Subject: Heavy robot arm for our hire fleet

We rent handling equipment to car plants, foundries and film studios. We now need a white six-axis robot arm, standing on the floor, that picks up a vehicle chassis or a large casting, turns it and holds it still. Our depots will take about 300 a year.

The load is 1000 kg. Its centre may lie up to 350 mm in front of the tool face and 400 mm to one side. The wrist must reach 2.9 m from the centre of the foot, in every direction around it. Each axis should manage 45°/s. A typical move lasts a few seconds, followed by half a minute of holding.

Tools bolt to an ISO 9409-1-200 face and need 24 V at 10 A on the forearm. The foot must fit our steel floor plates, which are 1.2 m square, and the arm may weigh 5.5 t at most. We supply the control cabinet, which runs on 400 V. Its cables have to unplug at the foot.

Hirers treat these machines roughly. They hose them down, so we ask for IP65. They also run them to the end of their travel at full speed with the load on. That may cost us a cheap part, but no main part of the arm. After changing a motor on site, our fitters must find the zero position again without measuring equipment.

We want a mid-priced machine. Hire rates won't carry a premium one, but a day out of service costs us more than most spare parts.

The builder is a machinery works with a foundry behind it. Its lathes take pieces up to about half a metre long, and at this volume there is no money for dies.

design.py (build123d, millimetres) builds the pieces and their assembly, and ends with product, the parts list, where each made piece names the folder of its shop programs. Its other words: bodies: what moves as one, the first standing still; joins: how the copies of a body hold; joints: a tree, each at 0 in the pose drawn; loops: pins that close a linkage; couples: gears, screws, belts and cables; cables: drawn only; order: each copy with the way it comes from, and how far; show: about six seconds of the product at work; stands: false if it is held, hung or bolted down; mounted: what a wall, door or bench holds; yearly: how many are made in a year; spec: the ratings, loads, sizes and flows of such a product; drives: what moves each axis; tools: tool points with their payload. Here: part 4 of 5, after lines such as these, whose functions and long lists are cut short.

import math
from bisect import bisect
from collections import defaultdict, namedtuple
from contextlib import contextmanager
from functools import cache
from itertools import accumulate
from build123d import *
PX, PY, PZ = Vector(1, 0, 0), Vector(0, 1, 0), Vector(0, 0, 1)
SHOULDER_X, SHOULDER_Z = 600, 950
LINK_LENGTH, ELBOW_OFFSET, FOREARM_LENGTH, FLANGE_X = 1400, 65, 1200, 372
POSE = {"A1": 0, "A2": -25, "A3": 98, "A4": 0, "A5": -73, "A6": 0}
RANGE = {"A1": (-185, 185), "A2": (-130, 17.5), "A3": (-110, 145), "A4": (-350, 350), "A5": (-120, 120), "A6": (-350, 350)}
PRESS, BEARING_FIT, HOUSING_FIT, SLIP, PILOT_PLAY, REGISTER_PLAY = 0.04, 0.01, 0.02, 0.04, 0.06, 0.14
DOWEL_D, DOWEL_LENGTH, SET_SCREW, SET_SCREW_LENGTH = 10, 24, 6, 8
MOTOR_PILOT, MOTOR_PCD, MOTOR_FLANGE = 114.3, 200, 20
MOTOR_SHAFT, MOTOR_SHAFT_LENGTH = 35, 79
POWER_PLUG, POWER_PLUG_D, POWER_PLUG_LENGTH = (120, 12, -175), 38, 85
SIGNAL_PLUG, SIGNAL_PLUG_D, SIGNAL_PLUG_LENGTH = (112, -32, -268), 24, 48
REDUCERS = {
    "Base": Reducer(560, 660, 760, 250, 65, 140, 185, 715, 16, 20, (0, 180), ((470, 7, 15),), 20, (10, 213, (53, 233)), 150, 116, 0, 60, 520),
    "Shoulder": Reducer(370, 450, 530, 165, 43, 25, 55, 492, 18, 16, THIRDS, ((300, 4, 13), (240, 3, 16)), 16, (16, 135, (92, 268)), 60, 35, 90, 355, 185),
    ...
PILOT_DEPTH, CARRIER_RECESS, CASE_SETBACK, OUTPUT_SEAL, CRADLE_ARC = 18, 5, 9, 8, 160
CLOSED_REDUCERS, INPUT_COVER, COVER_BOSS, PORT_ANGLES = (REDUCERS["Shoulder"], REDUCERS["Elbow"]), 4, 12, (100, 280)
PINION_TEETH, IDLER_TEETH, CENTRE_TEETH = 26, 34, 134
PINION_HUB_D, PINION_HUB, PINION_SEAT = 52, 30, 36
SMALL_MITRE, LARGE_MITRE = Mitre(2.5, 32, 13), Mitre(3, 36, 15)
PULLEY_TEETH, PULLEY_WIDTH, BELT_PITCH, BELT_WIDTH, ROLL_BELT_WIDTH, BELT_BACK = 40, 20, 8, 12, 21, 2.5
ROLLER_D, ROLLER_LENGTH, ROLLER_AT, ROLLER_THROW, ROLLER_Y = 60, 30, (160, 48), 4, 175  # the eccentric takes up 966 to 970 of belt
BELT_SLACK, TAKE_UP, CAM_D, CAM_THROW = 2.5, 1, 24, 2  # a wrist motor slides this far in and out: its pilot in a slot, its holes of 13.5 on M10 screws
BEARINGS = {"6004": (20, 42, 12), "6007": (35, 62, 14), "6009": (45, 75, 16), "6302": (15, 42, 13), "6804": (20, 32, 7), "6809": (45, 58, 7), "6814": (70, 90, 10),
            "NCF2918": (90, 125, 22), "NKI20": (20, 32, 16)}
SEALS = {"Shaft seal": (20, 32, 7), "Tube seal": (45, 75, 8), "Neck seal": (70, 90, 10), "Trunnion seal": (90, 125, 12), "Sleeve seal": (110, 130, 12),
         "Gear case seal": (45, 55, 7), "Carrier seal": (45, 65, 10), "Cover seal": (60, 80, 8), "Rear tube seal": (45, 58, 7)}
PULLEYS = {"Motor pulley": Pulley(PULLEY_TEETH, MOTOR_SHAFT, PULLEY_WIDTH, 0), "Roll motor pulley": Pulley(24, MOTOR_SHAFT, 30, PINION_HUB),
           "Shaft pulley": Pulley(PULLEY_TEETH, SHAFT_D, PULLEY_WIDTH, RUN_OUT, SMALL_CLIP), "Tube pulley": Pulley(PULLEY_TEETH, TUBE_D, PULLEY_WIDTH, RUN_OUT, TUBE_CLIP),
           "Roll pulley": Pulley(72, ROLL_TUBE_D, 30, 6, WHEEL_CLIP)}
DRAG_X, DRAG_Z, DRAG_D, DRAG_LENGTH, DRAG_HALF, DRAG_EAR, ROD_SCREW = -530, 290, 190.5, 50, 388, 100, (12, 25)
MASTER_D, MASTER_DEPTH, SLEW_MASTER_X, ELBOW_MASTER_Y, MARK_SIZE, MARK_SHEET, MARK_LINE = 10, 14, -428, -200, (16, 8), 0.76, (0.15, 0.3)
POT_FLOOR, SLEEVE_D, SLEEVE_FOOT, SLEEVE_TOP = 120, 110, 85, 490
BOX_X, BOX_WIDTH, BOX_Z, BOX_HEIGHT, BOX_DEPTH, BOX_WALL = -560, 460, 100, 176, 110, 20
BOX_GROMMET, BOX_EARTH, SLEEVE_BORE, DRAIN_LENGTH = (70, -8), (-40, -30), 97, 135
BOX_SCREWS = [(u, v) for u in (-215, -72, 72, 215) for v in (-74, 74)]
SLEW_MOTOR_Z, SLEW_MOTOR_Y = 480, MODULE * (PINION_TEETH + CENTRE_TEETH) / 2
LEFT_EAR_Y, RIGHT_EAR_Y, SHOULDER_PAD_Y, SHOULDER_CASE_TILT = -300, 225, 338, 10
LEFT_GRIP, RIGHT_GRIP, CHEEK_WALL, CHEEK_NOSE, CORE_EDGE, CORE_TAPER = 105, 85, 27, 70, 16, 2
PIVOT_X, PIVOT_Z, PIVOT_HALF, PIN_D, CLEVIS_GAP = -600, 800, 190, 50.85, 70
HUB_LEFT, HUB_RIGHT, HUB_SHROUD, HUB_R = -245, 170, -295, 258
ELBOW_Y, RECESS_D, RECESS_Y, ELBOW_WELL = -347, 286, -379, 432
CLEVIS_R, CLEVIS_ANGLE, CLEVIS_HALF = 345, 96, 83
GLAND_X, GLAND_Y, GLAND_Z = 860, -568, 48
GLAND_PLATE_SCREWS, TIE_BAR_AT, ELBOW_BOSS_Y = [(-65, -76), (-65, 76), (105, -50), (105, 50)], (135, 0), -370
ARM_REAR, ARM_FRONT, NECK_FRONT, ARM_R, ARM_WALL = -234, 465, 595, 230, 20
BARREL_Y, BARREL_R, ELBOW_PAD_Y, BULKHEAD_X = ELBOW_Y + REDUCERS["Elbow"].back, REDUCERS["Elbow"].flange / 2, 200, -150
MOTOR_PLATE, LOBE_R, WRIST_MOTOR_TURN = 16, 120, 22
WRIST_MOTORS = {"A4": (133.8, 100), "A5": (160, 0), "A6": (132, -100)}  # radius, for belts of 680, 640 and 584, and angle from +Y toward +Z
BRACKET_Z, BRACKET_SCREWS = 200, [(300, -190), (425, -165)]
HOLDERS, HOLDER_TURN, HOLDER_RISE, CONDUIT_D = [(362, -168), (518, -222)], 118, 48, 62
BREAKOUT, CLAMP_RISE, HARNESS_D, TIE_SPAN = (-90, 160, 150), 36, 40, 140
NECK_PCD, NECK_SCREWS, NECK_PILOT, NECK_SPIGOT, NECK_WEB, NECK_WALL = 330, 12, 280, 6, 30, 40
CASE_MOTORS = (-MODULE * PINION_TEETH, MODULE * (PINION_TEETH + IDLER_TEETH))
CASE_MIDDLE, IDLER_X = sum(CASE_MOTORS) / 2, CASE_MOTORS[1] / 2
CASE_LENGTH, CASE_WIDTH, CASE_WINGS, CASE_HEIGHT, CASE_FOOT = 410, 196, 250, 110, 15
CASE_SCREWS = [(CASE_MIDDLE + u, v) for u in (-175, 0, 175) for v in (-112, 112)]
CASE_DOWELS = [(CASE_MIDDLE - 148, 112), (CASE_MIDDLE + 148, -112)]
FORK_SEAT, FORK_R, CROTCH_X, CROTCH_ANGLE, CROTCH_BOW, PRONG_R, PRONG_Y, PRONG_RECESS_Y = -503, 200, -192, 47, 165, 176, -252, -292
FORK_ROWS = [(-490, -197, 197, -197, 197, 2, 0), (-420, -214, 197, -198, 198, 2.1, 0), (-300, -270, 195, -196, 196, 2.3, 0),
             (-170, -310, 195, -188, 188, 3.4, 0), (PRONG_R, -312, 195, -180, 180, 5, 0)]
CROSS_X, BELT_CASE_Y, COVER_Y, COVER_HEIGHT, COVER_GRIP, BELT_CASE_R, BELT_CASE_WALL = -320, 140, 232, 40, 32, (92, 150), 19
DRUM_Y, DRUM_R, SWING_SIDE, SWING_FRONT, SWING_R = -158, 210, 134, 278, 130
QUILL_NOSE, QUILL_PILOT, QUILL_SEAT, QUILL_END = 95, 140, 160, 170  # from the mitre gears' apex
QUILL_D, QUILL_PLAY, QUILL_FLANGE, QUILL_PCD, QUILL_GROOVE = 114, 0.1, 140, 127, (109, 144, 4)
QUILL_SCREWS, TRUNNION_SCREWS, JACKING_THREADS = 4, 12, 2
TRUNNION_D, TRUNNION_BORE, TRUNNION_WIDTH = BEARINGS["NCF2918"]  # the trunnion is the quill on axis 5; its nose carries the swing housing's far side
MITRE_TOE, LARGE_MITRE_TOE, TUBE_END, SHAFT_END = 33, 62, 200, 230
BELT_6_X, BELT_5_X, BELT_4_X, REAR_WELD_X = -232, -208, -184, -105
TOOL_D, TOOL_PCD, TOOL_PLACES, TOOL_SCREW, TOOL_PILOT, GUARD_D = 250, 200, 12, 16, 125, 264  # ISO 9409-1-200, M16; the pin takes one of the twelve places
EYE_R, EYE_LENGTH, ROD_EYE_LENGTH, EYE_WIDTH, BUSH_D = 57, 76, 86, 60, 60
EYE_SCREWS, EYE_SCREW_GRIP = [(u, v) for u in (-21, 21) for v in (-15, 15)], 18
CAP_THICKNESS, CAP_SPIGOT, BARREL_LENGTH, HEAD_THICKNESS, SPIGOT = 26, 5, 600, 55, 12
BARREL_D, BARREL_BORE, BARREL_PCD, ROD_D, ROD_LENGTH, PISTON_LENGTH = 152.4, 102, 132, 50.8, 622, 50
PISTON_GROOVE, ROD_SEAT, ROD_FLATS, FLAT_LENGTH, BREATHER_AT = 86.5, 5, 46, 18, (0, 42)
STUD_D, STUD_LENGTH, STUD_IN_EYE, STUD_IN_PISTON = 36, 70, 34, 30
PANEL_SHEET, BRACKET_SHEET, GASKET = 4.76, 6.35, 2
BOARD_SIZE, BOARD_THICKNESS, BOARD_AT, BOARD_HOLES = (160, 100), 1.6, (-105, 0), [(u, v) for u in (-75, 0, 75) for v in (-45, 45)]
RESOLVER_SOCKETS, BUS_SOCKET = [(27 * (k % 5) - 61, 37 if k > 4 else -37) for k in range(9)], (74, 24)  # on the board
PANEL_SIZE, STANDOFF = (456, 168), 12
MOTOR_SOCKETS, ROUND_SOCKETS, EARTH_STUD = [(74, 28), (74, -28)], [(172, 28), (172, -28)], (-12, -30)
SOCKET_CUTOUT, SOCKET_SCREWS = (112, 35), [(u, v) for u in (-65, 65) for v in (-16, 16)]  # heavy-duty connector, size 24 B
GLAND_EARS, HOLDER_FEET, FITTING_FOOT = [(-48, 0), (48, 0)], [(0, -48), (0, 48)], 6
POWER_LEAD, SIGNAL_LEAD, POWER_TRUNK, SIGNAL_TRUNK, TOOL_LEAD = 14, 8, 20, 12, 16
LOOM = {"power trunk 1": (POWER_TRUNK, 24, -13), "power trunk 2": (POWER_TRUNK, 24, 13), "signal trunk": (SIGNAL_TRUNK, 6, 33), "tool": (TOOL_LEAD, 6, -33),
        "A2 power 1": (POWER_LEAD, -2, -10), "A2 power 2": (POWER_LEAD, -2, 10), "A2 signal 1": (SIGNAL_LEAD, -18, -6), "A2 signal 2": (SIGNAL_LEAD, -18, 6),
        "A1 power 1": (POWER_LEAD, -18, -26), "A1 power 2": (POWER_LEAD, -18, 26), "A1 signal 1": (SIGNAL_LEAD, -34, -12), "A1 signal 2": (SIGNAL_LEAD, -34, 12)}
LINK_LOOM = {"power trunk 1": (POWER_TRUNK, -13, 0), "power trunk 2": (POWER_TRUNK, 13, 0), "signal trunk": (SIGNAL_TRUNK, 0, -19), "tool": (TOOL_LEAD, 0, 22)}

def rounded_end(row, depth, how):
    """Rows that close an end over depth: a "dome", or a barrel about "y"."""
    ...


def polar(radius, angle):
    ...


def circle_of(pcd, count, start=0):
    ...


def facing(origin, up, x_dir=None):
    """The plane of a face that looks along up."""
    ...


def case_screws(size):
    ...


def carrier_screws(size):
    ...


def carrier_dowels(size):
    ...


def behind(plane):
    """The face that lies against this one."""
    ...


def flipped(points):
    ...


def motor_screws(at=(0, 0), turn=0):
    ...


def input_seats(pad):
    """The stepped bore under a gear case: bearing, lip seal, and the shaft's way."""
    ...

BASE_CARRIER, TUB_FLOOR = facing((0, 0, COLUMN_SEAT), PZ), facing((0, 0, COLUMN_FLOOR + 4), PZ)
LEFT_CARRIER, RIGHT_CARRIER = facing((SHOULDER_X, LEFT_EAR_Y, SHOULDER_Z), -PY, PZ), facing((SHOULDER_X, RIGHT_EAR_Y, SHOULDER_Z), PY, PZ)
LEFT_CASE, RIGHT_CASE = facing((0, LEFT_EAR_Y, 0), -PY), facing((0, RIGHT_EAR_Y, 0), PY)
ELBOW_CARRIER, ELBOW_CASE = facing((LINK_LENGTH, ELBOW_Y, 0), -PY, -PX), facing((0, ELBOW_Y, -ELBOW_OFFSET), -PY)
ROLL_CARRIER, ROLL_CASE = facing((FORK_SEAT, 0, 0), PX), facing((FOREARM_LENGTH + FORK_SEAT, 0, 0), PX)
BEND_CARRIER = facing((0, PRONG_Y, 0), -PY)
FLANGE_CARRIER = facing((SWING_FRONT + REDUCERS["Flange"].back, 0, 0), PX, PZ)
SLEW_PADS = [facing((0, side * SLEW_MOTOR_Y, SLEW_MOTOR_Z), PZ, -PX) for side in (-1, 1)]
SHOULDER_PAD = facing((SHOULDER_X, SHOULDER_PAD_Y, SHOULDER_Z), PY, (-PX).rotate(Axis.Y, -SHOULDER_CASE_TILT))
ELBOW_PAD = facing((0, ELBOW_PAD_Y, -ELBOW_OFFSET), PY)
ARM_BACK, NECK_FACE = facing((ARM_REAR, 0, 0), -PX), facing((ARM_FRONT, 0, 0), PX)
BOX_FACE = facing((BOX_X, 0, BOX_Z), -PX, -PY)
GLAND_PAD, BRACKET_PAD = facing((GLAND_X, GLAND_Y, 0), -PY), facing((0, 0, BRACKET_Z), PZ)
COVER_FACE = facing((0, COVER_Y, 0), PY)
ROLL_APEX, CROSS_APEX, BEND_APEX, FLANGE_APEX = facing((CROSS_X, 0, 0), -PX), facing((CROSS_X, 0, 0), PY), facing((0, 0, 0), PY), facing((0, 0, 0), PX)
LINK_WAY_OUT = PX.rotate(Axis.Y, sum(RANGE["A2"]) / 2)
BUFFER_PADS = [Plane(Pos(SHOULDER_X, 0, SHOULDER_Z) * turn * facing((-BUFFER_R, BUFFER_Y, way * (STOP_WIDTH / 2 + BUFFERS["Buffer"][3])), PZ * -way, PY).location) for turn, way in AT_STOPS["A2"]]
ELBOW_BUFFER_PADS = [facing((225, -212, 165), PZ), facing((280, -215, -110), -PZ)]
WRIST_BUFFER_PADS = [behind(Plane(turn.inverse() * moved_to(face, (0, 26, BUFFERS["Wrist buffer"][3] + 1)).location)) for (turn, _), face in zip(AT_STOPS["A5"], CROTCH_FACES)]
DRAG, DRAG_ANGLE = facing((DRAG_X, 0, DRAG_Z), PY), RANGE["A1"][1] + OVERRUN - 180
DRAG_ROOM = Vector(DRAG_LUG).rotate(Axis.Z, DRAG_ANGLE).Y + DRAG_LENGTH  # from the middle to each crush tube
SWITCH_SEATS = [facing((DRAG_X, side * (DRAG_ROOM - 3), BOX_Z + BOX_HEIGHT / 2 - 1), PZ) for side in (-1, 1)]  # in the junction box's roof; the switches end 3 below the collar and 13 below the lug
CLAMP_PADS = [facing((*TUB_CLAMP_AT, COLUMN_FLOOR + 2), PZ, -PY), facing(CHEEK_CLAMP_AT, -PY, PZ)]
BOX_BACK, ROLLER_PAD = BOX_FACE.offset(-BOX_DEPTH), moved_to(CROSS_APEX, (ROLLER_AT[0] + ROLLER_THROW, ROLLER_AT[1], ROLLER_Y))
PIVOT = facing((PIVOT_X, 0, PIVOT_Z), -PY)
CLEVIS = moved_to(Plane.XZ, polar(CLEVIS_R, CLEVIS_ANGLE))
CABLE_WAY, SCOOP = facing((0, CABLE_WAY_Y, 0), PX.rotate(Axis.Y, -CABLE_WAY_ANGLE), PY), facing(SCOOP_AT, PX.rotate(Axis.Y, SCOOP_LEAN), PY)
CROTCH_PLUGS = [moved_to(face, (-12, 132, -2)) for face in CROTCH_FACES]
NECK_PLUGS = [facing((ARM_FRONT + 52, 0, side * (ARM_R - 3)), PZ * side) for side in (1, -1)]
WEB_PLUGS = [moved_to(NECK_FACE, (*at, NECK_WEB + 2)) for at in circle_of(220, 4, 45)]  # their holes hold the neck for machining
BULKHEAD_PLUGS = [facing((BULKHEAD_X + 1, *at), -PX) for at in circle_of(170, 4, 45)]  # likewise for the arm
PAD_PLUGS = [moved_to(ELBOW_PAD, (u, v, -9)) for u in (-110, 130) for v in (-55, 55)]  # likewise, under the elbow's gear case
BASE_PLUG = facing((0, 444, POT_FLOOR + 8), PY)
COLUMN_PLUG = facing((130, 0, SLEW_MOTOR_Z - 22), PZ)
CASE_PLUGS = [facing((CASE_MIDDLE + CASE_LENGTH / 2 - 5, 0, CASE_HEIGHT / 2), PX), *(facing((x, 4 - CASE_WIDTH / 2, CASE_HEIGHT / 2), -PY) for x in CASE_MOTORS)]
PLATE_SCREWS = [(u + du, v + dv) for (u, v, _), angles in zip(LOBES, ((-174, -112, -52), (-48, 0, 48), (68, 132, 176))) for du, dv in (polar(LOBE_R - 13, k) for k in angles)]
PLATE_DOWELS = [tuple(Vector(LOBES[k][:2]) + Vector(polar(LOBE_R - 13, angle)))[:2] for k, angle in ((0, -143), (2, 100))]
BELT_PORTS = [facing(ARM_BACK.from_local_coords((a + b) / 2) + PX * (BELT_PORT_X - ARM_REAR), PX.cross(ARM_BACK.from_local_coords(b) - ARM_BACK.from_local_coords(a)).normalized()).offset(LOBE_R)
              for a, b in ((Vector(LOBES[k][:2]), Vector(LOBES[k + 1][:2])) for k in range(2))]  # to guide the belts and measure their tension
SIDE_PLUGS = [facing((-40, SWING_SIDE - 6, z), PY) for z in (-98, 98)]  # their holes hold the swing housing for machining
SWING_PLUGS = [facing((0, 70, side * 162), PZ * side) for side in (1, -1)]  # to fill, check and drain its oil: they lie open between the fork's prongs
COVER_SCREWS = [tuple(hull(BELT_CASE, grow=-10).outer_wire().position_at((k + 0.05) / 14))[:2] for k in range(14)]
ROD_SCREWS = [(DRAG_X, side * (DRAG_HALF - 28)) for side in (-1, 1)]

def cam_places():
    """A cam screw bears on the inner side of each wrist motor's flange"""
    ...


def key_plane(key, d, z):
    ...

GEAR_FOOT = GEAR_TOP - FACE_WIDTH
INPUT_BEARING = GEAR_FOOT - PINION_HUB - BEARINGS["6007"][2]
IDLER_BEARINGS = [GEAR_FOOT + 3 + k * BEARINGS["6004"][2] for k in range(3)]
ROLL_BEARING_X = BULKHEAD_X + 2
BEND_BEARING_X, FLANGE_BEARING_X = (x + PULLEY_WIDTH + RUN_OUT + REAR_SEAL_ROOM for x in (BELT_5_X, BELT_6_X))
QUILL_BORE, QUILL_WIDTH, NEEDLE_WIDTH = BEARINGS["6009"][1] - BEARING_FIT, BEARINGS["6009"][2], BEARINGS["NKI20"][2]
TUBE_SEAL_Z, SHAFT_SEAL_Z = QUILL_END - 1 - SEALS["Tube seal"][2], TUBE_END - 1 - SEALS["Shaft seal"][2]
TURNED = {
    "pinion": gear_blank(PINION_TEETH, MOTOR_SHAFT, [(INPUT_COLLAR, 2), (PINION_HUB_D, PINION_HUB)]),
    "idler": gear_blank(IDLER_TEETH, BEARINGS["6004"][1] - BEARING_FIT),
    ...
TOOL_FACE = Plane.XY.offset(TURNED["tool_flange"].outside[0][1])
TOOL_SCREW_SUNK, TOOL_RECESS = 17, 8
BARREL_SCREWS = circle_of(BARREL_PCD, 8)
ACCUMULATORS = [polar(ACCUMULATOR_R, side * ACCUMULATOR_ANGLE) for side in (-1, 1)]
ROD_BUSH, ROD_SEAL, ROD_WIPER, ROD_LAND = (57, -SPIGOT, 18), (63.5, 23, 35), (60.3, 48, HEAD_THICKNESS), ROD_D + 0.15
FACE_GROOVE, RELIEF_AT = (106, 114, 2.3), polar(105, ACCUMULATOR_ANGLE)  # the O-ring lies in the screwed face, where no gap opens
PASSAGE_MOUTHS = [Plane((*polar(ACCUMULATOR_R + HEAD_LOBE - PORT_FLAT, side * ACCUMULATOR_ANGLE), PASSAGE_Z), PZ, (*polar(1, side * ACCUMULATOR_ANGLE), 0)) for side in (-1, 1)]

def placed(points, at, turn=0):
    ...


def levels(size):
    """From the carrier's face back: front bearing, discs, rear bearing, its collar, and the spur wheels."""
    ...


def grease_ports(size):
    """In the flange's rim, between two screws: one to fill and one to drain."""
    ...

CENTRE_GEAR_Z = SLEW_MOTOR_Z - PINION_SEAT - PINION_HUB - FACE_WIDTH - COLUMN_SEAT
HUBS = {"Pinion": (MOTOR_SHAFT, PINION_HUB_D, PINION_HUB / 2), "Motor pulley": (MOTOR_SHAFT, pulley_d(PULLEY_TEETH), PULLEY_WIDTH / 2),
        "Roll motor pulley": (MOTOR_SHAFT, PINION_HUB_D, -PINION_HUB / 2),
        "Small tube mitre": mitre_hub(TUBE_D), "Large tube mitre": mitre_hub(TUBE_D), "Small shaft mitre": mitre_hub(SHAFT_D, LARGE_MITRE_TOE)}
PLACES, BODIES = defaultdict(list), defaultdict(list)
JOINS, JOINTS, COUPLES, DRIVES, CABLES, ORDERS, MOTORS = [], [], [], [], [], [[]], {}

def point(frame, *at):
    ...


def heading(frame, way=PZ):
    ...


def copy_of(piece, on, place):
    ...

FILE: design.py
def step(names, frame, travel, way=PZ):
    ORDERS[-1].append({"put": names, "from": heading(frame, way if travel > 0 else -way), "travel": abs(travel)} if ORDERS[-1] else {"put": names})

def put(piece, on, place, travel=60, way=PZ, **joins):
    """One copy, which comes from its own +z (from -z if travel is negative); joins name what it is pressed, welded or snapped to."""
    name = copy_of(piece, on, place)
    step([name], place, travel, way)
    JOINS.extend([name, other, kind] for kind, other in joins.items())
    return name


def put_along(piece, on, places, *moves, **joins):
    """Copies that take several straight moves, which are given in the first one's frame, from its place outward."""
    names = [copy_of(piece, on, place) for place in places]
    ORDERS[-1].append({"put": names, "path": [[round(v * move.length, 3) for v in heading(places[0], move)] for move in moves]})
    JOINS.extend([name, other, kind] for kind, other in joins.items() for name in names)


def put_all(piece, on, face, points, travel=60, **joins):
    names = [copy_of(piece, on, face * Pos(*at)) for at in points]
    step(names, face, travel)
    JOINS.extend([name, other, kind] for kind, other in joins.items() for name in names)
    return names


def screws(size, length, on, face, points):
    return put_all(f"Screw M{size}x{length}", on, face, points, length + 5)


@contextmanager
def built_aside(name, frame, travel, way=PZ):
    ORDERS.append([])
    yield
    steps = ORDERS.pop()
    ORDERS[-1].append({"group": name, "steps": steps})
    step(["@" + name], frame, travel, way)


def hinge(name, on, frame, moves=None):
    joint = {"name": name, "type": "hinge", "on": on, "moves": moves or name, "at": point(frame, 0, 0, 0), "axis": heading(frame)}
    JOINTS.append({**joint, "range": [limit - POSE[name] for limit in RANGE[name]]} if name in RANGE else joint)


def couple(follows, drive, between, **how):
    COUPLES.append({"follows": follows, "drive": drive, "between": between, **how})


def put_bearing(number, place, inner_on, outer_on, shaft, travel=60):
    """Both rings; the inner one is pressed on the shaft. Gives the outer one."""
    rings = [copy_of(f"Bearing {number} {ring}", on, place) for ring, on in (("inner", inner_on), ("outer", outer_on))]
    step(rings, place, travel)
    JOINS.append([rings[0], shaft, "press"])
    return rings[1]


def press(a, b):
    JOINS.append([a, b, "press"])


def put_key(shape, number, on, frame, shaft):
    key, d, z = TURNED[shape].keys[number]
    return put(f"Key {key.width}", on, frame * key_plane(key, d, z).location, 12, press=shaft)


def put_wheel(piece, on, place, travel, shaft):
    """A keyed or splined wheel, with the set screw that holds it along its shaft."""
    bore, outside, z = HUBS[piece]
    wheel = put(piece, on, place, travel, **({"press": shaft} if bore == MOTOR_SHAFT else {}))
    put("Set screw", on, place * facing((-bore / 2 - SET_SCREW_LENGTH, 0, z), -PX).location, outside)
    return wheel


def put_pulley(piece, on, place, shaft):
    """A splined pulley and its circlip."""
    _, bore, width, _, clip = PULLEYS[piece]
    pulley = put(piece, on, place, 90)
    put(f"Circlip {bore}", on, place * Pos(0, 0, width - clip.end), 60, snap=shaft)
    return pulley


def put_stretched(piece, on, place):
    """A seal that is stretched or folded into its groove."""
    ORDERS[-1].append({"put": [copy_of(piece, on, place)], "in_place": "opened"})


def put_plugs(piece, on, frame, mouths):
    for mouth in mouths:
        put(piece, on, frame * mouth.location, 20)


def put_reducer(name, face, case_on, carrier_on, input_on, travel, input_turn=0, case_turn=0, case_out=False, closed_by=None):
    """The unit with its O-ring, and if it holds its own grease, its seals and plugs. Gives its input gear and its output: the carrier, or the case."""
    size = REDUCERS[name]
    _, discs, rear, _, _ = levels(size)
    parts = [("case", case_on, Rot(0, 0, case_turn)), ("carrier", carrier_on, Pos()), ("input", input_on, Rot(0, 0, input_turn)), ("seal", case_on, Pos(0, 0, -CASE_SETBACK - OUTPUT_SEAL)),
             ("bearing", case_on, Pos(0, 0, discs)), ("bearing", case_on, Pos(0, 0, rear) * OVER),
             ("disc", carrier_on, Pos(0, 0, rear + 0.5)), ("disc", carrier_on, Pos(0, 0, (rear + discs) / 2 + 0.5) * Rot(0, 0, 120))]
    with built_aside(f"{name.lower()} reducer {len(PLACES[f'{name} reducer case']) + 1}", face, travel):
        names = [copy_of(f"{name} reducer {part}", on, face * place) for part, on, place in parts]
        step(names, face, travel)
        put_stretched(f"{name} O ring", case_on, face * Pos(0, 0, -size.back - 8))
        put_plugs("Grease plug", case_on, face * Rot(0, 0, case_turn), grease_ports(size))
        if closed_by:
            put(closed_by, carrier_on, face * Pos(0, 0, -SEALS["Carrier seal"][2] - 1), 20, press=names[1])
        if name == "Elbow":
            put("Cover seal", case_on, face * Pos(0, 0, -size.length - INPUT_COVER) * OVER, press=names[0])
    return [names[2], names[0] if case_out else names[1]]


def screw_case(name, length, on, face):
    size = REDUCERS[name]
    screws(size.screw, length, on, face * Pos(0, 0, -size.front), case_screws(size))


def put_motor(name, on, flange, turn=0, piece="Pinion", z=PINION_SEAT, plug_way=()):
    """A motor with its pinion or pulley, screws and plugs. Gives the pinion or pulley."""
    shaft = flange * Rot(0, 0, turn)
    with built_aside(name, flange, -130):
        parts = [copy_of("Motor stator", on, flange), copy_of("Motor rotor", name, shaft),
                 copy_of("Motor brake", on, flange * Pos(0, 0, -258)), copy_of("Motor resolver", on, flange * Pos(0, 0, -288))]
        step(parts, flange, 60)
        wheel = put_wheel(piece, name, shaft * Pos(0, 0, z), 80, parts[1])
    heads = flange * Pos(0, 0, -MOTOR_FLANGE) * OVER
    if piece == "Pinion":
        screws(12, 40, on, heads, motor_screws())
    else:
        heads = Pos(Vector(heading(ARM_AXIS, Vector(polar(1, WRIST_MOTORS[name[:2]][1])))) * (TAKE_UP - BELT_SLACK) / 2) * heads
        put_all("Washer M10", on, heads, motor_screws(), 20)
        screws(10, 35, on, heads * Pos(0, 0, 2), motor_screws())
    for plug, at in (("Power plug", POWER_PLUG), ("Signal plug", SIGNAL_PLUG)):
        put_along(plug, on, [flange * Pos(at)], PZ * 15, *plug_way)
    hinge(name, on, flange)
    MOTORS[name] = flange, parts[:2]
    return wheel


def put_gear_case(axis, on, pad, housing, piece, shape):
    """Seal, input shaft, idler, case and two motors of axis 2 or 3."""
    shaft_on, idler_on, turned_pad, stub = f"{axis} input", f"{axis} idler", pad * Rot(0, 0, HALF_TOOTH), pad * Pos(IDLER_X, 0)
    put("Gear case seal", on, pad * input_seats(Plane.XY)[1].plane.location, press=housing)
    with built_aside(f"{axis} input shaft", pad, 520):
        shaft = put(piece, shaft_on, turned_pad)
        press(put_bearing("6007", pad * Pos(0, 0, INPUT_BEARING), shaft_on, on, shaft, 100), housing)
        for k in range(len(TURNED[shape].keys)):
            put_key(shape, k, shaft_on, turned_pad, shaft)
        wheel = put_wheel("Pinion", shaft_on, turned_pad * Pos(0, 0, GEAR_FOOT - PINION_HUB), 80, shaft)
    with built_aside(f"{axis} idler set", pad, 90):
        journal_pin = put("Idler pin", on, stub, press=housing)
        rings = [put_bearing("6004", stub * Pos(0, 0, z), on, idler_on, journal_pin) for z in IDLER_BEARINGS[:2]]
        put("Circlip 20", on, stub * Pos(0, 0, IDLER_BEARINGS[2]), 40, snap=journal_pin)
        idler = put("Idler", idler_on, stub * Pos(0, 0, GEAR_FOOT), press=rings[0])
        press(rings[1], idler)
    put_all("Dowel", on, pad * Pos(0, 0, -DOWEL_LENGTH / 2), CASE_DOWELS, press=housing)
    put("Gear case", on, pad, 130)
    screws(10, 35, on, pad * Pos(0, 0, CASE_FOOT), CASE_SCREWS)
    put_plugs("Grease plug", on, pad, CASE_PLUGS)
    hinge(shaft_on, on, pad * Pos(0, 0, INPUT_BEARING))
    hinge(idler_on, on, stub * Pos(0, 0, IDLER_BEARINGS[1]))
    couple(idler_on, shaft_on, [idler, wheel], ratio=-PINION_TEETH / IDLER_TEETH)
    near, far = (put_motor(f"{axis} motor {k + 1}", on, pad * Pos(x, 0, CASE_HEIGHT) * Rot(0, 0, -90) * OVER, k * HALF_TOOTH - 90) for k, x in enumerate(CASE_MOTORS))
    couple(f"{axis} motor 1", shaft_on, [near, wheel], ratio=1)  # the motors face the other way
    couple(f"{axis} motor 2", idler_on, [far, idler], ratio=IDLER_TEETH / PINION_TEETH)


def put_quill(name, on, apex, tube_on, tube_turn=0, shaft_on=None, shaft_turn=0, stubs=False, trunnion=False):
    """A quill: a tube in two bearings, a shaft within it, a mitre gear on each, and their seals. Gives tube, its gear, shaft and its gear."""
    shaft = shaft_gear = None
    kind, toe, near, far = ("Stub", LARGE_MITRE_TOE, "NKI20", "6804") if stubs else ("Quill", MITRE_TOE, "6804", "NKI20")  # the needles lie next to the load
    tube_at, shaft_at = apex * Rot(0, 0, tube_turn), apex * Rot(0, 0, shaft_turn)
    with built_aside(name, apex, 350):
        quill = put("Trunnion quill", on, apex, press="Wrist fork-1") if trunnion else put("Quill", on, apex)
        tube = put(f"{kind} tube", tube_on, tube_at, 160)
        for z, travel in ((QUILL_NOSE, -90), (TUBE_SEAL_Z - QUILL_WIDTH, 70)):
            press(put_bearing("6009", apex * Pos(0, 0, z), tube_on, on, tube, travel), quill)
        tube_gear = put_wheel("Large tube mitre" if stubs else "Small tube mitre", tube_on, tube_at, -90, tube)
        if shaft_on:
            with built_aside(f"{name} shaft", apex, -280):
                shaft = put(f"{kind} shaft", shaft_on, shaft_at)
                press(put_bearing(near, apex * Pos(0, 0, toe), shaft_on, tube_on, shaft, -160), tube)
                if stubs:
                    shaft_gear = put_wheel("Small shaft mitre", shaft_on, shaft_at, -60, shaft)
            press(put_bearing(far, apex * Pos(0, 0, SHAFT_SEAL_Z - BEARINGS[far][2]), shaft_on, tube_on, shaft, 90), tube)
            put("Shaft seal", tube_on, apex * Pos(0, 0, SHAFT_SEAL_Z), 90, press=tube)
            put("Tube seal", on, apex * Pos(0, 0, TUBE_SEAL_Z), 120, press=quill)
            put_stretched("Quill O ring", on, apex * Pos(0, 0, QUILL_GROOVE[1] + QUILL_GROOVE[2] / 2))
            if not (stubs or trunnion):
                shaft_gear = put("Large shaft mitre", shaft_on, shaft_at * OVER, 80)
                press(put_bearing("6302", apex * OVER * Pos(0, 0, QUILL_NOSE), shaft_on, on, shaft, 30), "Wrist fork-1")
    screws(6, 20, on, apex * Pos(0, 0, QUILL_END), circle_of(QUILL_PCD, TRUNNION_SCREWS if trunnion else QUILL_SCREWS, 45))
    return tube, tube_gear, shaft, shaft_gear


def weld_shaft(name, on, front):
    """A long shaft: two turned ends, TIG welded to a tube. Gives its rear end."""
    with built_aside(f"{name.lower()} shaft", ARM_AXIS, 1000):
        tube = put(f"{name} tube", on, ARM_AXIS)
        rear = put(f"{name} rear end", on, ARM_AXIS, -40, weld=tube)
        put(f"{name} {front}", on, ARM_AXIS, 40, weld=tube)
    return rear


def put_pin(piece, on, frame, half):
    axle = put(piece, on, frame, 2 * half + 20)
    for side in (frame, frame * OVER):
        put("Circlip 50", on, side * Pos(0, 0, half + 0.15), 12, snap=axle)


def put_belt(piece, on, place):
    name = copy_of(piece, on, place)
    ORDERS[-1].append({"put": [name], "in_place": "wound"})
    return name


OVER, HALF_TOOTH, LEVEL = Rot(180, 0, 0), 180 / PINION_TEETH, Rot(-90, 0, 0)
BASE = Rot(0, 0, -90)
COLUMN = BASE * Rot(0, 0, POSE["A1"])
LINK = COLUMN * Pos(SHOULDER_X, 0, SHOULDER_Z) * Rot(0, POSE["A2"], 0)
ARM = LINK * Pos(LINK_LENGTH, 0, 0) * Rot(0, POSE["A3"], 0) * Pos(0, 0, ELBOW_OFFSET)
FORK = ARM * Pos(FOREARM_LENGTH, 0, 0) * Rot(POSE["A4"], 0, 0)
SWING = FORK * Rot(0, POSE["A5"], 0)
FLANGE = SWING * FLANGE_CARRIER.location * Rot(0, 0, POSE["A6"])
ARM_AXIS = ARM * facing((0, 0, 0), PX).location
PANEL = BASE * BOX_FACE.offset(GASKET + PANEL_SHEET).location

hinge("A1", "base", BASE * BASE_CARRIER.offset(-REDUCERS["Base"].length / 2).location, "column")
hinge("A2", "column", LINK * LEVEL, "link")
hinge("A3", "link", LINK * Pos(LINK_LENGTH, BARREL_Y, 0) * LEVEL, "arm")
hinge("A4", "arm", ARM_AXIS * Pos(0, 0, NECK_FRONT), "fork")
hinge("A5", "fork", FORK * LEVEL, "swing")
hinge("A6", "swing", FLANGE, "flange")

# Axis 1
put("Base", "base", BASE)
put("Cable sleeve", "base", BASE, 150, glue="Base-1")  # retaining compound, which also seals the grease room
put("Sleeve liner", "base", BASE * Pos(0, 0, SLEEVE_TOP - 25), press="Cable sleeve-1")
put_plugs("Grease plug", "base", BASE, [BASE_PLUG])
slew = BASE * BASE_CARRIER.location
couple("A1 input", "A1", put_reducer("Base", slew, "base", "column", "A1 input", 400, 90), ratio=REDUCERS["Base"].ratio, unit=True)
hinge("A1 input", "column", slew)
screw_case("Base", 80, "base", slew)
put("Centre gear", "A1 input", slew * Pos(0, 0, CENTRE_GEAR_Z) * Rot(0, 0, 90), 130, press="Base reducer input-1")
put_all("Dowel", "column", slew * Pos(0, 0, -DOWEL_LENGTH / 2), carrier_dowels(REDUCERS["Base"]), press="Base reducer carrier-1")
put("Column", "column", COLUMN, 320)
screws(20, 65, "column", COLUMN * TUB_FLOOR.location, carrier_screws(REDUCERS["Base"]))
put("Sleeve seal", "column", COLUMN * Pos(0, 0, SLEW_MOTOR_Z - 36), press="Column-1")
put_plugs("Grease plug", "column", COLUMN, [COLUMN_PLUG])
for number, pad in enumerate(SLEW_PADS, 1):
    pinion = put_motor(f"A1 motor {number}", "column", COLUMN * pad.location * OVER, plug_way=(PX * 60, PZ * -1000))
    couple(f"A1 motor {number}", "A1 input", [pinion, "Centre gear-1"], ratio=CENTRE_TEETH / PINION_TEETH)

# The collar's O-rings grip the rod: either way, the column's lug pushes it along from where it was left, and at 187 degrees it meets a crush tube
drag = BASE * DRAG.location
for seat in SWITCH_SEATS:
    put("Stop switch", "base", BASE * seat.location, 40)
for side in (drag, drag * OVER):
    put_along("Crush tube", "base", [side * Pos(0, 0, DRAG_ROOM)], PZ * -20, PX * -120, glue="Base-1")  # bedded in its cast socket with epoxy
put("Stop collar", "drag stop", drag, 160, -PX)
for _, z, width in TURNED["stop_collar"].grooves:
    put_stretched("Collar O ring", "drag stop", drag * Pos(0, 0, z + width / 2))
put("Stop rod", "base", drag, 2 * DRAG_HALF + 20)  # it only guides the collar
put_all("Rod screw", "base", BASE * Pos(0, 0, DRAG_Z + ROD_D / 2 + ROD_SCREW[1]), ROD_SCREWS, 30)
JOINTS.append({"name": "drag stop", "type": "slide", "on": "base", "moves": "drag stop", "at": point(drag, 0, 0, 0), "axis": heading(drag),
               "range": [way * (DRAG_ROOM - DRAG_LENGTH / 2) for way in (-1, 1)]})

TUB_CLAMP, CHEEK_CLAMP = (COLUMN * pad.location for pad in CLAMP_PADS)
for clamp in (TUB_CLAMP, CHEEK_CLAMP):
    put("Harness clamp", "column", clamp, 20)

# Axis 2
for pad in BUFFER_PADS:
    put("Buffer", "column", COLUMN * pad.location, 40)
with built_aside("link arm", COLUMN, 800, LINK_WAY_OUT):
    put("Link arm", "link", LINK)
    key_angle = 90 + SHOULDER_CASE_TILT - HALF_TOOTH
    for case, carrier, side, closure in ((LEFT_CASE, LEFT_CARRIER, 1, "Carrier cap"), (RIGHT_CASE, RIGHT_CARRIER, -1, "Carrier seal")):
        pair = put_reducer("Shoulder", COLUMN * carrier.location, "link", "column", "A2 input", 300, side * key_angle, -side * (90 + POSE["A2"]), case_out=True, closed_by=closure)
        screw_case("Shoulder", 60, "link", LINK * case.location)
        if case is LEFT_CASE:
            guard = LINK * Pos(0, (LEFT_EAR_Y + RIGHT_EAR_Y) / 2, 0) * LEVEL
            with built_aside("guard tube", guard, 330):
                put("Guard tube", "link", guard)
                for _, z, width in TURNED["guard_tube"].grooves:
                    put_stretched("Guard O ring", "link", guard * Pos(0, 0, z + width / 2))
couple("A2 input", "A2", pair, ratio=REDUCERS["Shoulder"].ratio, unit=True)
put_along("Shoulder shim", "column", [COLUMN * LEFT_CARRIER.location], Vector(LINK_WAY_OUT.Z, -LINK_WAY_OUT.X) * 120, Vector(polar(500, -POSE["A2"])))
for ear, grip, dowel, length in ((LEFT_CARRIER, LEFT_GRIP, 120, 130), (RIGHT_CARRIER, RIGHT_GRIP, 100, 110)):
    heads = COLUMN * ear.offset(grip).location
    put_all(f"Dowel 16x{dowel}", "column", heads * Pos(0, 0, -dowel - 5), carrier_dowels(REDUCERS["Shoulder"]), 160, press="Column-1")
    screws(16, length, "column", heads, carrier_screws(REDUCERS["Shoulder"]))
put_gear_case("A2", "column", COLUMN * SHOULDER_PAD.location, "Column-1", "Shoulder shaft", "shoulder_shaft")

# Axis 3, and the drives of the wrist
with built_aside("arm", ARM, 120, PY):
    put("Arm", "arm", ARM)
    put_plugs("Grease plug", "arm", ARM, BULKHEAD_PLUGS + PAD_PLUGS)
    elbow = LINK * ELBOW_CARRIER.location
    couple("A3 input", "A3", put_reducer("Elbow", elbow, "arm", "link", "A3 input", 260, 180 - POSE["A3"] - HALF_TOOTH, 180 - POSE["A3"], closed_by="Carrier cap"),
           ratio=REDUCERS["Elbow"].ratio, unit=True)
    screw_case("Elbow", 60, "arm", ARM * ELBOW_CASE.location)
    put_all("Dowel", "link", elbow * Pos(0, 0, -DOWEL_LENGTH / 2), carrier_dowels(REDUCERS["Elbow"]), press="Elbow reducer carrier-1")
    put_gear_case("A3", "arm", ARM * ELBOW_PAD.location, "Arm-1", "Elbow shaft", "elbow_shaft")
    for pad in ELBOW_BUFFER_PADS:
        put("Elbow buffer", "arm", ARM * pad.location, 40)
    shaft_wheels, rear_belts, motor_wheels, housing, housing_on = {}, {}, {}, "Arm-1", "arm"
    for axis, name, front, piece, x, number, count, seat, seal in (("A4", "Roll", "front end", "Roll pulley", BELT_4_X, "6814", 1, ROLL_BEARING_X, None),
                                                                   ("A5", "Bend", "socket", "Tube pulley", BELT_5_X, "6809", 2, BEND_BEARING_X, "Rear tube seal"),
                                                                   ("A6", "Flange", "socket", "Shaft pulley", BELT_6_X, "6804", 2, FLANGE_BEARING_X, "Shaft seal")):
        on, width = f"{axis} shaft", PULLEYS[piece].width
        end = weld_shaft(name, on, front)
        for k in reversed(range(count)):
            press(put_bearing(number, ARM_AXIS * Pos(0, 0, seat + k * BEARINGS[number][2]), on, housing_on, end, -120), housing)
        if seal:
            put(seal, housing_on, ARM_AXIS * Pos(0, 0, seat - SEALS[seal][2]), -120, press=housing)
        shaft_wheels[axis] = put_pulley(piece, on, ARM_AXIS * Pos(0, 0, x + width) * OVER, end)
        rear_belts[axis] = put_belt(f"Belt {axis}", "arm", ARM_AXIS * Pos(0, 0, x + width / 2) * Rot(0, 0, WRIST_MOTORS[axis][1]))
        housing, housing_on = end, on
    plate = ARM * ARM_BACK.location
    put_all("Dowel", "arm", plate * Pos(0, 0, -DOWEL_LENGTH / 2), PLATE_DOWELS, press="Arm-1")
    put("Motor plate", "arm", plate)
    screws(8, 20, "arm", plate * Pos(0, 0, MOTOR_PLATE - 9), PLATE_SCREWS)
    for cam in cam_places():
        put("Cam screw", "arm", plate * cam, 20)
    # Each motor goes in at the inner end of its slot, while its belt is held open through a port or an empty slot; its cam then pushes it out
    motor_x = ARM_REAR - MOTOR_PLATE
    for axis, plugs, piece, x in (("A4", 0, "Roll motor pulley", BELT_4_X), ("A5", 90, "Motor pulley", BELT_5_X), ("A6", -90, "Motor pulley", BELT_6_X)):
        flange = ARM_AXIS * Pos(*polar(*WRIST_MOTORS[axis]), motor_x) * Rot(0, 0, WRIST_MOTOR_TURN + plugs)
        motor_wheels[axis] = put_motor(f"{axis} motor", "arm", flange, 0, piece, x - motor_x, [(PX - PY) * 150] * (axis == "A5"))
    put_plugs("Port plug", "arm", ARM, BELT_PORTS)
screws(16, 60, "link", elbow * Pos(0, 0, ELBOW_Y - RECESS_Y), carrier_screws(REDUCERS["Elbow"]))

# Wrist
press(put_bearing("6814", ARM_AXIS * Pos(0, 0, ARM_FRONT), "A4 shaft", "arm", "Roll front end-1", 260), "Wrist neck-1")
put("Wrist neck", "arm", ARM, 260, PX)
screws(16, 60, "arm", ARM * NECK_FACE.offset(NECK_WEB).location, circle_of(NECK_PCD, NECK_SCREWS, 15))
put("Neck seal", "arm", ARM * NECK_FACE.offset(NECK_WEB - SEALS["Neck seal"][2]).location, 240, press="Wrist neck-1")
put_plugs("Grease plug", "arm", ARM, NECK_PLUGS + WEB_PLUGS)
# The neck's bearing centres the outer shaft, whose bore guides the middle one within 0.6, and that the inner one within 0.4.
# The splines meet one after the other, 48, 38 and 28 before the wrist is home, and each motor is turned until its own drops in.
cross, bend = FORK * CROSS_APEX.location, FORK * BEND_APEX.location
with built_aside("wrist", ARM_AXIS, 190):
    put("Wrist fork", "fork", FORK)
    put_plugs("Oil plug", "fork", FORK, CROTCH_PLUGS)
    cross_turns = 180 / SMALL_MITRE.teeth, 180 / LARGE_MITRE.teeth
    cross_tube, cross_mitre_6, cross_shaft, cross_mitre_5 = put_quill("cross quill", "fork", cross, "A6 cross tube", cross_turns[0], "A5 cross shaft", cross_turns[1])
    _, stub_mitre_5, _, stub_mitre_6 = put_quill("stub quill", "fork", FORK * ROLL_APEX.location, "A5 shaft", 0, "A6 shaft", stubs=True)
    with built_aside("swing housing", FORK, 420, PX):
        put("Swing housing", "swing", SWING)
        put_plugs("Oil plug", "swing", SWING, SIDE_PLUGS + SWING_PLUGS)
        put_plugs("Wrist buffer", "swing", SWING, WRIST_BUFFER_PADS)
        seal = bend * Pos(0, 0, SWING_SIDE - SEALS["Trunnion seal"][2])
        press(put_bearing("NCF2918", seal * Pos(0, 0, -TRUNNION_WIDTH), "fork", "swing", "Trunnion quill-1"), "Swing housing-1")
        put("Trunnion seal", "swing", seal, press="Swing housing-1")
        _, flange_mitre, _, _ = put_quill("flange quill", "swing", SWING * FLANGE_APEX.location, "A6 input")
        couple("A6 input", "A6", put_reducer("Flange", FLANGE, "swing", "flange", "A6 input", 200, -90), ratio=REDUCERS["Flange"].ratio, unit=True)
        screw_case("Flange", 45, "swing", FLANGE)
        put_all("Dowel", "flange", FLANGE * Pos(0, 0, -DOWEL_LENGTH / 2), carrier_dowels(REDUCERS["Flange"]), press="Flange reducer carrier-1")
        put("Tool flange", "flange", FLANGE)
        screws(16, 35, "flange", FLANGE * TOOL_FACE.offset(-TOOL_SCREW_SUNK).location, carrier_screws(REDUCERS["Flange"]))
        put("Guard ring", "flange", FLANGE, press="Tool flange-1")
        couple("A5 input", "A5", put_reducer("Bend", FORK * BEND_CARRIER.location, "swing", "fork", "A5 input", 220, 0, -POSE["A5"], case_out=True),
               ratio=REDUCERS["Bend"].ratio, unit=True)
        screw_case("Bend", 50, "swing", SWING * BEND_CARRIER.location)
    bend_turn = POSE["A5"] + cross_turns[0]
    bend_tube, bend_mitre, bend_shaft, _ = put_quill("bend quill", "fork", bend, "A6 bend tube", bend_turn, "A5 input", trunnion=True)
    put_all("Dowel 10x55", "fork", FORK * BEND_CARRIER.offset(-DOWEL_LENGTH / 2).location, carrier_dowels(REDUCERS["Bend"]), 80, press="Wrist fork-1")
    screws(16, 65, "fork", FORK * BEND_CARRIER.offset(PRONG_Y - PRONG_RECESS_Y).location, carrier_screws(REDUCERS["Bend"]))
    side_stages = {}
    for piece, z, ends in (("Tube pulley", TUBE_END - PULLEY_WIDTH, (("A6 cross tube", cross, cross_turns[0], cross_tube), ("A6 bend tube", bend, bend_turn, bend_tube))),
                           ("Shaft pulley", SHAFT_END - PULLEY_WIDTH, (("A5 cross shaft", cross, cross_turns[1], cross_shaft), ("A5 input", bend, 0, bend_shaft)))):
        pulleys = [put_pulley(piece, on, apex * Pos(0, 0, z) * Rot(0, 0, turn), shaft) for on, apex, turn, shaft in ends]
        put("Tension roller", "fork", FORK * ROLLER_PAD.offset(len(side_stages) * ROLLER_LENGTH).location)
        side_stages[piece] = pulleys, put_belt("Side belt", "fork", cross * Pos(0, 0, z + PULLEY_WIDTH / 2))
    screws(10, 80, "fork", FORK * ROLLER_PAD.offset(2 * ROLLER_LENGTH).location, [(0, 0)])
    put("Fork cover", "fork", FORK * COVER_FACE.location)
    screws(8, 45, "fork", FORK * COVER_FACE.offset(COVER_GRIP).location, COVER_SCREWS)
    roll = FORK * ROLL_CARRIER.location
    put_all("Dowel", "fork", roll * Pos(0, 0, -DOWEL_LENGTH / 2), carrier_dowels(REDUCERS["Roll"]), -60, press="Wrist fork-1")
    couple("A4 shaft", "A4", put_reducer("Roll", roll, "arm", "fork", "A4 shaft", -120), ratio=REDUCERS["Roll"].ratio, unit=True)
    screws(16, 180, "fork", roll * Pos(0, 0, levels(REDUCERS["Roll"])[-1]) * OVER, flipped(carrier_screws(REDUCERS["Roll"])))
SIDES = PX, PY, -PX, -PY
for side in SIDES:  # each screw comes from the nearest side of the fork
    quarter = [at for at in case_screws(REDUCERS["Roll"]) if side is min(SIDES, key=Vector(at).get_angle)]
    put_along("Screw M12x50", "arm", [roll * Pos(*at, -REDUCERS["Roll"].front) for at in quarter], PZ * 55, side * 300)
prong_tip = rounded_end(FORK_ROWS[-1], -PRONG_R, "y")[0][0]
for name, face, angle, carried, on, radius, z, case_on in (("Roll", roll, -90, "Wrist fork-1", "fork", FORK_R, 4, "arm"), ("Flange", FLANGE, 180, "Guard ring-1", "flange", GUARD_D / 2, 4, "swing"),
                                                           ("Bend", FORK * BEND_CARRIER.location, 0, "Wrist fork-1", "fork", prong_tip, 12, "swing")):
    mark = lambda turn, r, height: face * Rot(0, 0, turn) * facing((r, 0, height), PX, PZ).location
    put("Zero mark", on, mark(angle, radius, z), 8, glue=carried)
    put("Zero mark", case_on, mark(angle - POSE["A5"] * (name == "Bend"), (REDUCERS[name].body - REGISTER_PLAY) / 2, -CASE_SETBACK - 2 - MARK_SIZE[0] / 2), 8, glue=f"{name} reducer case-1")

hinge("A4 shaft", "arm", ARM_AXIS * Pos(0, 0, ROLL_BEARING_X))
for name, on, frame in (("A5 input", "fork", bend), ("A5 cross shaft", "fork", cross), ("A5 shaft", "fork", FORK * ROLL_APEX.location), ("A6 input", "swing", SWING * FLANGE_APEX.location),
                        ("A6 bend tube", "swing", bend), ("A6 cross tube", "fork", cross), ("A6 shaft", "fork", FORK * ROLL_APEX.location)):
    hinge(name, on, frame * Pos(0, 0, (QUILL_NOSE + QUILL_END) / 2))
couple("A5 cross shaft", "A5 input", side_stages["Shaft pulley"][0], belt=side_stages["Shaft pulley"][1])
couple("A5 shaft", "A5 cross shaft", [stub_mitre_5, cross_mitre_5], ratio=1)
couple("A6 bend tube", "A6 input", [bend_mitre, flange_mitre], ratio=-1)
couple("A6 cross tube", "A6 bend tube", side_stages["Tube pulley"][0], belt=side_stages["Tube pulley"][1])
couple("A6 shaft", "A6 cross tube", [stub_mitre_6, cross_mitre_6], ratio=-1)
for axis, belt in rear_belts.items():
    couple(f"{axis} motor", f"{axis} shaft", [motor_wheels[axis], shaft_wheels[axis]], belt=belt)

# Balancer: the accumulators, 10 l together, are charged to 103 bar, and oil is pumped in to 115 with the link arm upright. The piston's ring of 61 cm2 sweeps 3 l.
# With real nitrogen that gives 162 bar and 33 kN m with the link arm level, and at the end of a fast stroke 237 bar and 146 kN (272 bar at 55 C); the relief valve opens at 280.
# Piston and rod eye are tightened to 1100 N m, which is 200 kN in the studs.
# Piston and rod have room up to the crash angle of axis 2, where the buffer is squeezed by 60 %.
pivot, clevis = COLUMN * PIVOT.location, LINK * CLEVIS.location
span = clevis.position - pivot.position
BALANCER = Plane(pivot.position, span.cross(Vector(heading(pivot))) * -1, span).location
barrel = BALANCER * Pos(0, 0, EYE_LENGTH + CAP_THICKNESS)
head = barrel * Pos(0, 0, BARREL_LENGTH)
rod_z = span.length - ROD_EYE_LENGTH - ROD_LENGTH
piston_z, EYE_ALONG_Z = rod_z + ROD_SEAT - PISTON_LENGTH, Plane((0, 0, 0), PZ, PY).location

with built_aside("balancer", BALANCER, 400, PX):
    put("Balancer barrel", "cylinder", barrel)
    with built_aside("piston rod", BALANCER, 300):
        put("Piston rod", "rod", BALANCER * Pos(0, 0, rod_z))
        put("Stud M36", "rod", BALANCER * Pos(0, 0, rod_z - STUD_IN_PISTON + STUD_LENGTH), -60)
        put("Piston", "rod", BALANCER * Pos(0, 0, piston_z), -60)
        put_stretched("Piston seal", "rod", BALANCER * Pos(0, 0, piston_z + 22.8))
    with built_aside("balancer cap", BALANCER, -60):
        put("Eye bush", "cylinder", BALANCER * EYE_ALONG_Z * Pos(0, 0, 1 - CLEVIS_GAP / 2), 80, press=put("Balancer eye", "cylinder", BALANCER * EYE_ALONG_Z))
        put("Balancer cap", "cylinder", BALANCER * Pos(0, 0, EYE_LENGTH))
        screws(12, 40, "cylinder", BALANCER * Pos(0, 0, EYE_LENGTH + EYE_SCREW_GRIP), EYE_SCREWS)
    screws(10, 50, "cylinder", BALANCER * Pos(0, 0, EYE_LENGTH) * OVER, BARREL_SCREWS)
    with built_aside("balancer head", BALANCER, 620):
        put("Balancer head", "cylinder", head)
        put_stretched("Rod seal", "cylinder", head * Pos(0, 0, ROD_SEAL[1]))
        put("Rod bush", "cylinder", head * Pos(0, 0, ROD_BUSH[1]), -40, press="Balancer head-1")
        put("Rod wiper", "cylinder", head * Pos(0, 0, ROD_WIPER[1]), 20, press="Balancer head-1")
        put("Barrel O ring", "cylinder", head * Pos(0, 0, FACE_GROOVE[2] / 2), -30)
        for piece, mouth in zip(("Filling valve", "Pressure gauge"), PASSAGE_MOUTHS):
            put(piece, "cylinder", head * mouth.location)
        put("Relief valve", "cylinder", head * OVER * Pos(*RELIEF_AT))
    screws(10, 80, "cylinder", head * Pos(0, 0, HEAD_THICKNESS), BARREL_SCREWS)
    vessels = put_all("Accumulator", "cylinder", head * OVER, ACCUMULATORS)
    strap = put("Accumulator clamp", "cylinder", barrel * Pos(0, 0, 170), -380, clamp="Balancer barrel-1")
    JOINS += [[strap, vessel, "clamp"] for vessel in vessels]
    end = BALANCER * Pos(0, 0, span.length) * OVER
    put("Stud M36", "rod", end * Pos(0, 0, ROD_EYE_LENGTH - STUD_IN_EYE + STUD_LENGTH), -60)
    rod_eye = put("Rod eye", "rod", end * EYE_ALONG_Z, -60, PX, glue="Piston rod-1")
    put("Eye bush", "rod", end * EYE_ALONG_Z * Pos(0, 0, 1 - CLEVIS_GAP / 2), 80, press=rod_eye)
    put("Breather", "cylinder", BALANCER * Pos(0, 0, EYE_LENGTH) * OVER * Pos(*BREATHER_AT), 12)
put_pin("Pivot pin", "column", pivot, PIVOT_HALF)
put_pin("Clevis pin", "link", clevis, CLEVIS_HALF)
hinge("balancer swing", "column", pivot, "cylinder")
stroke_left = EYE_LENGTH + CAP_THICKNESS + BARREL_LENGTH - SPIGOT - PISTON_LENGTH - piston_z
JOINTS.append({"name": "balancer stroke", "type": "slide", "on": "cylinder", "moves": "rod", "at": point(head, 0, 0, 0), "axis": heading(head),
               "range": [stroke_left - (BARREL_LENGTH - SPIGOT - CAP_SPIGOT - PISTON_LENGTH), stroke_left]})

# Connector panel
GROMMET = BASE * BOX_BACK.location * Pos(*BOX_GROMMET, -BOX_WALL) * Plane((0, 0, 0), -PY, -PZ).location
put("Base grommet", "base", GROMMET, -40, press="Base-1")
put("Earth lug", "base", BASE * BOX_BACK.location * Pos(*BOX_EARTH), 20)
screws(6, 12, "base", BASE * BOX_BACK.offset(1.5).location, [BOX_EARTH])
put("Panel gasket", "base", BASE * BOX_FACE.location)  # its screws squeeze it by a fifth; drawn unsqueezed
BOARD = PANEL * Pos(*BOARD_AT, -STANDOFF) * OVER
with built_aside("connector panel", PANEL, 80):
    put("Connector panel", "base", PANEL * Pos(0, 0, -PANEL_SHEET))
    put_all("Standoff", "base", PANEL * Pos(*BOARD_AT) * OVER, BOARD_HOLES, -30, press="Connector panel-1")
    put("Resolver board", "base", BOARD)
    screws(3, 8, "base", BOARD * Pos(0, 0, BOARD_THICKNESS), BOARD_HOLES)
    put_all("Motor socket", "base", PANEL, MOTOR_SOCKETS)
    screws(4, 10, "base", PANEL * Pos(0, 0, 5), [p for at in MOTOR_SOCKETS for p in placed(SOCKET_SCREWS, at)])
    put_all("Round socket", "base", PANEL, ROUND_SOCKETS)
    put_all("Socket nut", "base", PANEL * Pos(0, 0, -PANEL_SHEET - 5), ROUND_SOCKETS, -30)
    for k in range(3):  # for the leads from the base and from both motor sockets
        put("Earth lug", "base", PANEL * Pos(*EARTH_STUD, -PANEL_SHEET - 1.5 * k) * OVER, 20)
    screws(6, 20, "base", PANEL * Pos(*EARTH_STUD, -PANEL_SHEET - 4.5) * OVER, [(0, 0)])
    put("Earth nut", "base", PANEL * Pos(*EARTH_STUD), 20)
screws(6, 16, "base", PANEL, BOX_SCREWS)

# Conduit fittings
GLANDS, BRACKET = LINK * GLAND_PAD.offset(BRACKET_SHEET).location, ARM * BRACKET_PAD.offset(BRACKET_SHEET).location
put("Conduit plate", "link", LINK * GLAND_PAD.location)
screws(10, 20, "link", GLANDS, GLAND_PLATE_SCREWS)
put("Tie bar", "link", GLANDS * Pos(*TIE_BAR_AT), 20)
for side in (-1, 1):
    put("Conduit gland", "link", GLANDS * Pos(0, side * GLAND_Z))
    screws(6, 12, "link", GLANDS * Pos(0, side * GLAND_Z, FITTING_FOOT), GLAND_EARS)
put("Conduit bracket", "arm", ARM * BRACKET_PAD.location)
screws(10, 20, "arm", BRACKET, BRACKET_SCREWS)
HOLDER_FRAMES = [BRACKET * Pos(*at) * Rot(0, 0, HOLDER_TURN) for at in HOLDERS]
for holder in HOLDER_FRAMES:
    last_holder = put("Conduit holder", "arm", holder)
    screws(6, 12, "arm", holder * Pos(0, 0, FITTING_FOOT), HOLDER_FEET)
put_along("Tool socket", "arm", [HOLDER_FRAMES[1] * facing((0, 0, HOLDER_RISE), PX).location], PZ * 25, PY * 150, clamp=last_holder)
put("Harness clamp", "arm", ARM * Pos(BREAKOUT))
LINK_GROMMET = LINK * behind(CABLE_WAY.offset(HUB_R - BOX_WALL)).location
put("Link grommet", "link", LINK_GROMMET, -40, press="Link arm-1")
TIE = LINK * Plane((1372, -598, -358), (0, 62, 36), (40, 45, -77.5)).location
put("Conduit tie", "link", TIE)


# ---------------------------------------------------------------- Cables

def cable(d, *runs, finish="black rubber"):
    """A cable through runs of (body, frame, point, point, ...); a point may be followed by its direction in the same tuple."""
    stations = [(on, Vector(point(frame, *p[:3])), heading(frame, Vector(p[3:])) if p[3:] else None) for on, frame, *points in runs for p in points]
    spots = [spot for _, spot, _ in stations]
    chords = [(b - a).normalized() for a, b in zip(spots, spots[1:])]
    ways = [(a + b).normalized() for a, b in zip(chords[:1] + chords, chords + chords[-1:])]
    CABLES.append({"d": d, "finish": finish, "through": [[on, list(spot), given or list(way)] for (on, spot, given), way in zip(stations, ways)]})


def to_plug(motor, on, signal):
    """The last run of a lead: into the motor's power or signal plug."""
    (x, y, z), length = (SIGNAL_PLUG, SIGNAL_PLUG_LENGTH) if signal else (POWER_PLUG, POWER_PLUG_LENGTH)
    return on, MOTORS[motor][0], *[(x, y, -120, 0, 0, -1)] * signal, (x, y, z + length, 0, 0, -1)


def from_panel(name, *start):
    """From behind the panel through the grommet, under the base and up the sleeve; from there on the cable is free to twist with axis 1."""
    _, x, y = LOOM[name]
    z, bend = 36 - 0.75 * x, 55 + 0.75 * x
    return (("base", PANEL, *start), ("base", GROMMET, (x, y, -BOX_WALL, 0, 0, 1), (x, y, 0, 0, 0, 1)),
            ("base", BASE, (-290, y - 45, z, 1, 0.25, 0), (x - bend, y, z, 1, 0, 0), (x, y, z + bend, 0, 0, 1), (x, y, SLEEVE_TOP, 0, 0, 1)))


def at_socket(number, along):
    return MOTOR_SOCKETS[number][0] + along, MOTOR_SOCKETS[number][1], -20, 0, 0, -1


def at_board(k):
    return BOARD_AT[0] + RESOLVER_SOCKETS[k][0], -RESOLVER_SOCKETS[k][1], -STANDOFF - 9, 0, 0, -1


for side, number in ((-1, 1), (1, 2)):
    for signal, (kind, d) in enumerate((("power", POWER_LEAD), ("signal", SIGNAL_LEAD))):
        source = lambda k, along: (at_board(k), (0, 46 - 9 * k, -70, 1, 0, 0)) if signal else (at_socket(0, -side * along),)
        cable(d, *from_panel(f"A1 {kind} {number}", *source(number - 1, 36)), ("column", COLUMN, (-60 - 25 * signal, side * 62, 555), (-150 - 15 * signal, side * 130, 525)),
              to_plug(f"A1 motor {number}", "column", signal))
        shift = 18 * (2 * number + signal - 3)
        across, out = (0, 11 * side) if signal else (8 * side, 0)
        cable(d, *from_panel(f"A2 {kind} {number}", *source(number + 1, 12)), ("column", COLUMN, (40 - 10 * signal, 30 + 9 * side, 590 + 16 * signal), (160 - across, 150, 575 + out, 0.3, 1, -0.3)),
              ("column", CHEEK_CLAMP, (0, across, CLAMP_RISE + out, 1, 0, 0)),
              ("column", COLUMN, (115, 270, 765 + shift), (80, 390, 765 + shift), (190, 470, 690 + shift), (400, 476, 610 + shift),
               (560 - 70 * side, 468 + shift / 2, 590 + shift), (640 - 70 * side, 440 + 25 * signal, 720)), to_plug(f"A2 motor {number}", "column", signal))

# Two power trunks and a signal trunk serve the five motors on the arm. They and the tool supply hang singly in the loop for axis 2, where none is bent
# to less than three of its diameters at any angle, and cross the link arm's hub over the guard tube. From their gland on the trunks share one sleeve, the harness.
SPLICE, SHOULDER_LOOP = (-10, -14, -72, 1, 0, 0), [Plane((185, -290, 468), -PY, (-5, 0, 3)), Plane((122, -232, 538), -PX, (0, 2, 1))]


def through_link(name, side):
    """From the tub round the loop, through the grommet and along the link arm."""
    _, u, v = LINK_LOOM[name]
    return (*[("column", COLUMN * station.location, (u, v, 0, 0, 0, 1)) for station in SHOULDER_LOOP], ("link", LINK_GROMMET, (u, v, -BOX_WALL, 0, 0, 1), (u, v, 0, 0, 0, 1)),
            ("link", LINK, (0, u - 70, v + 70, 1, 0, 0), (400, u - 130, 30 * side + v), (740 + u / 2, u - 345, side * GLAND_Z + v)))


for k in range(4, 9):
    cable(SIGNAL_LEAD, ("base", PANEL, at_board(k), SPLICE))
for name, start, across, up in (("power trunk 1", at_socket(1, 20), -10, 0), ("power trunk 2", at_socket(1, -20), 10, 0), ("signal trunk", SPLICE, 0, -13)):
    cable(LOOM[name][0], *from_panel(name, start), ("column", COLUMN, (105, 30 + 1.2 * across, 570 + 1.4 * up, 1, 0.6, 0), (255 + across / 2, 75 + across, 505 + up, 1, -0.5, -0.8)),
          ("column", TUB_CLAMP, *[(x, across, CLAMP_RISE + up, 1, 0, 0) for x in (-15, 15)]), *through_link(name, -1), ("link", GLANDS, (across, up - GLAND_Z, -50, 0, 0, 1)))

# The harness and the tool supply each have a conduit
CONDUITS = [[(965, -700, -42, 1, -0.25, 0), (1140, -712, -20), (1290, -635, -150)], [(965, -726, 58, 1, -0.5, 0), (1160, -792, 35), (1305, -762, -170)]]
SAGS = [[(1465, -440, -448), (1606, -322, -460)], [(1420, -545, -555), (1540, -388, -616)]]
TOOL_RUN = [*from_panel("tool", (*ROUND_SOCKETS[0], -16, 0, 0, -1)), ("column", COLUMN, (90, -45, 565, 1, 0, 0), (285, -170, 490, 0, -1, -0.3)), *through_link("tool", 1)]
for number, (d, start) in enumerate(((HARNESS_D, []), (TOOL_LEAD, TOOL_RUN))):
    side = 2 * number - 1
    sleeve = [("link", GLANDS, (0, side * GLAND_Z, 14, 0, 0, 1), (0, side * GLAND_Z, 28, 0, 0, 1)), ("link", LINK, *CONDUITS[number]), ("link", TIE, (-side * TIE_SPAN / 2, 0, 0, 0, 0, 1)),
              ("link", LINK, SAGS[number][0]), ("arm", LINK, SAGS[number][1]), ("arm", HOLDER_FRAMES[number], (0, 0, HOLDER_RISE, 1, 0, 0))]
    cable(CONDUIT_D, *sleeve, finish="black plastic")
    cable(d, *start, ("link", GLANDS, (0, side * GLAND_Z, -50, 0, 0, 1)), *sleeve)
breakout = Vector(BREAKOUT) + PZ * CLAMP_RISE
ARM_RUN = [(290, -25, 238), (200, 92, 210), (50, 142, 175)]
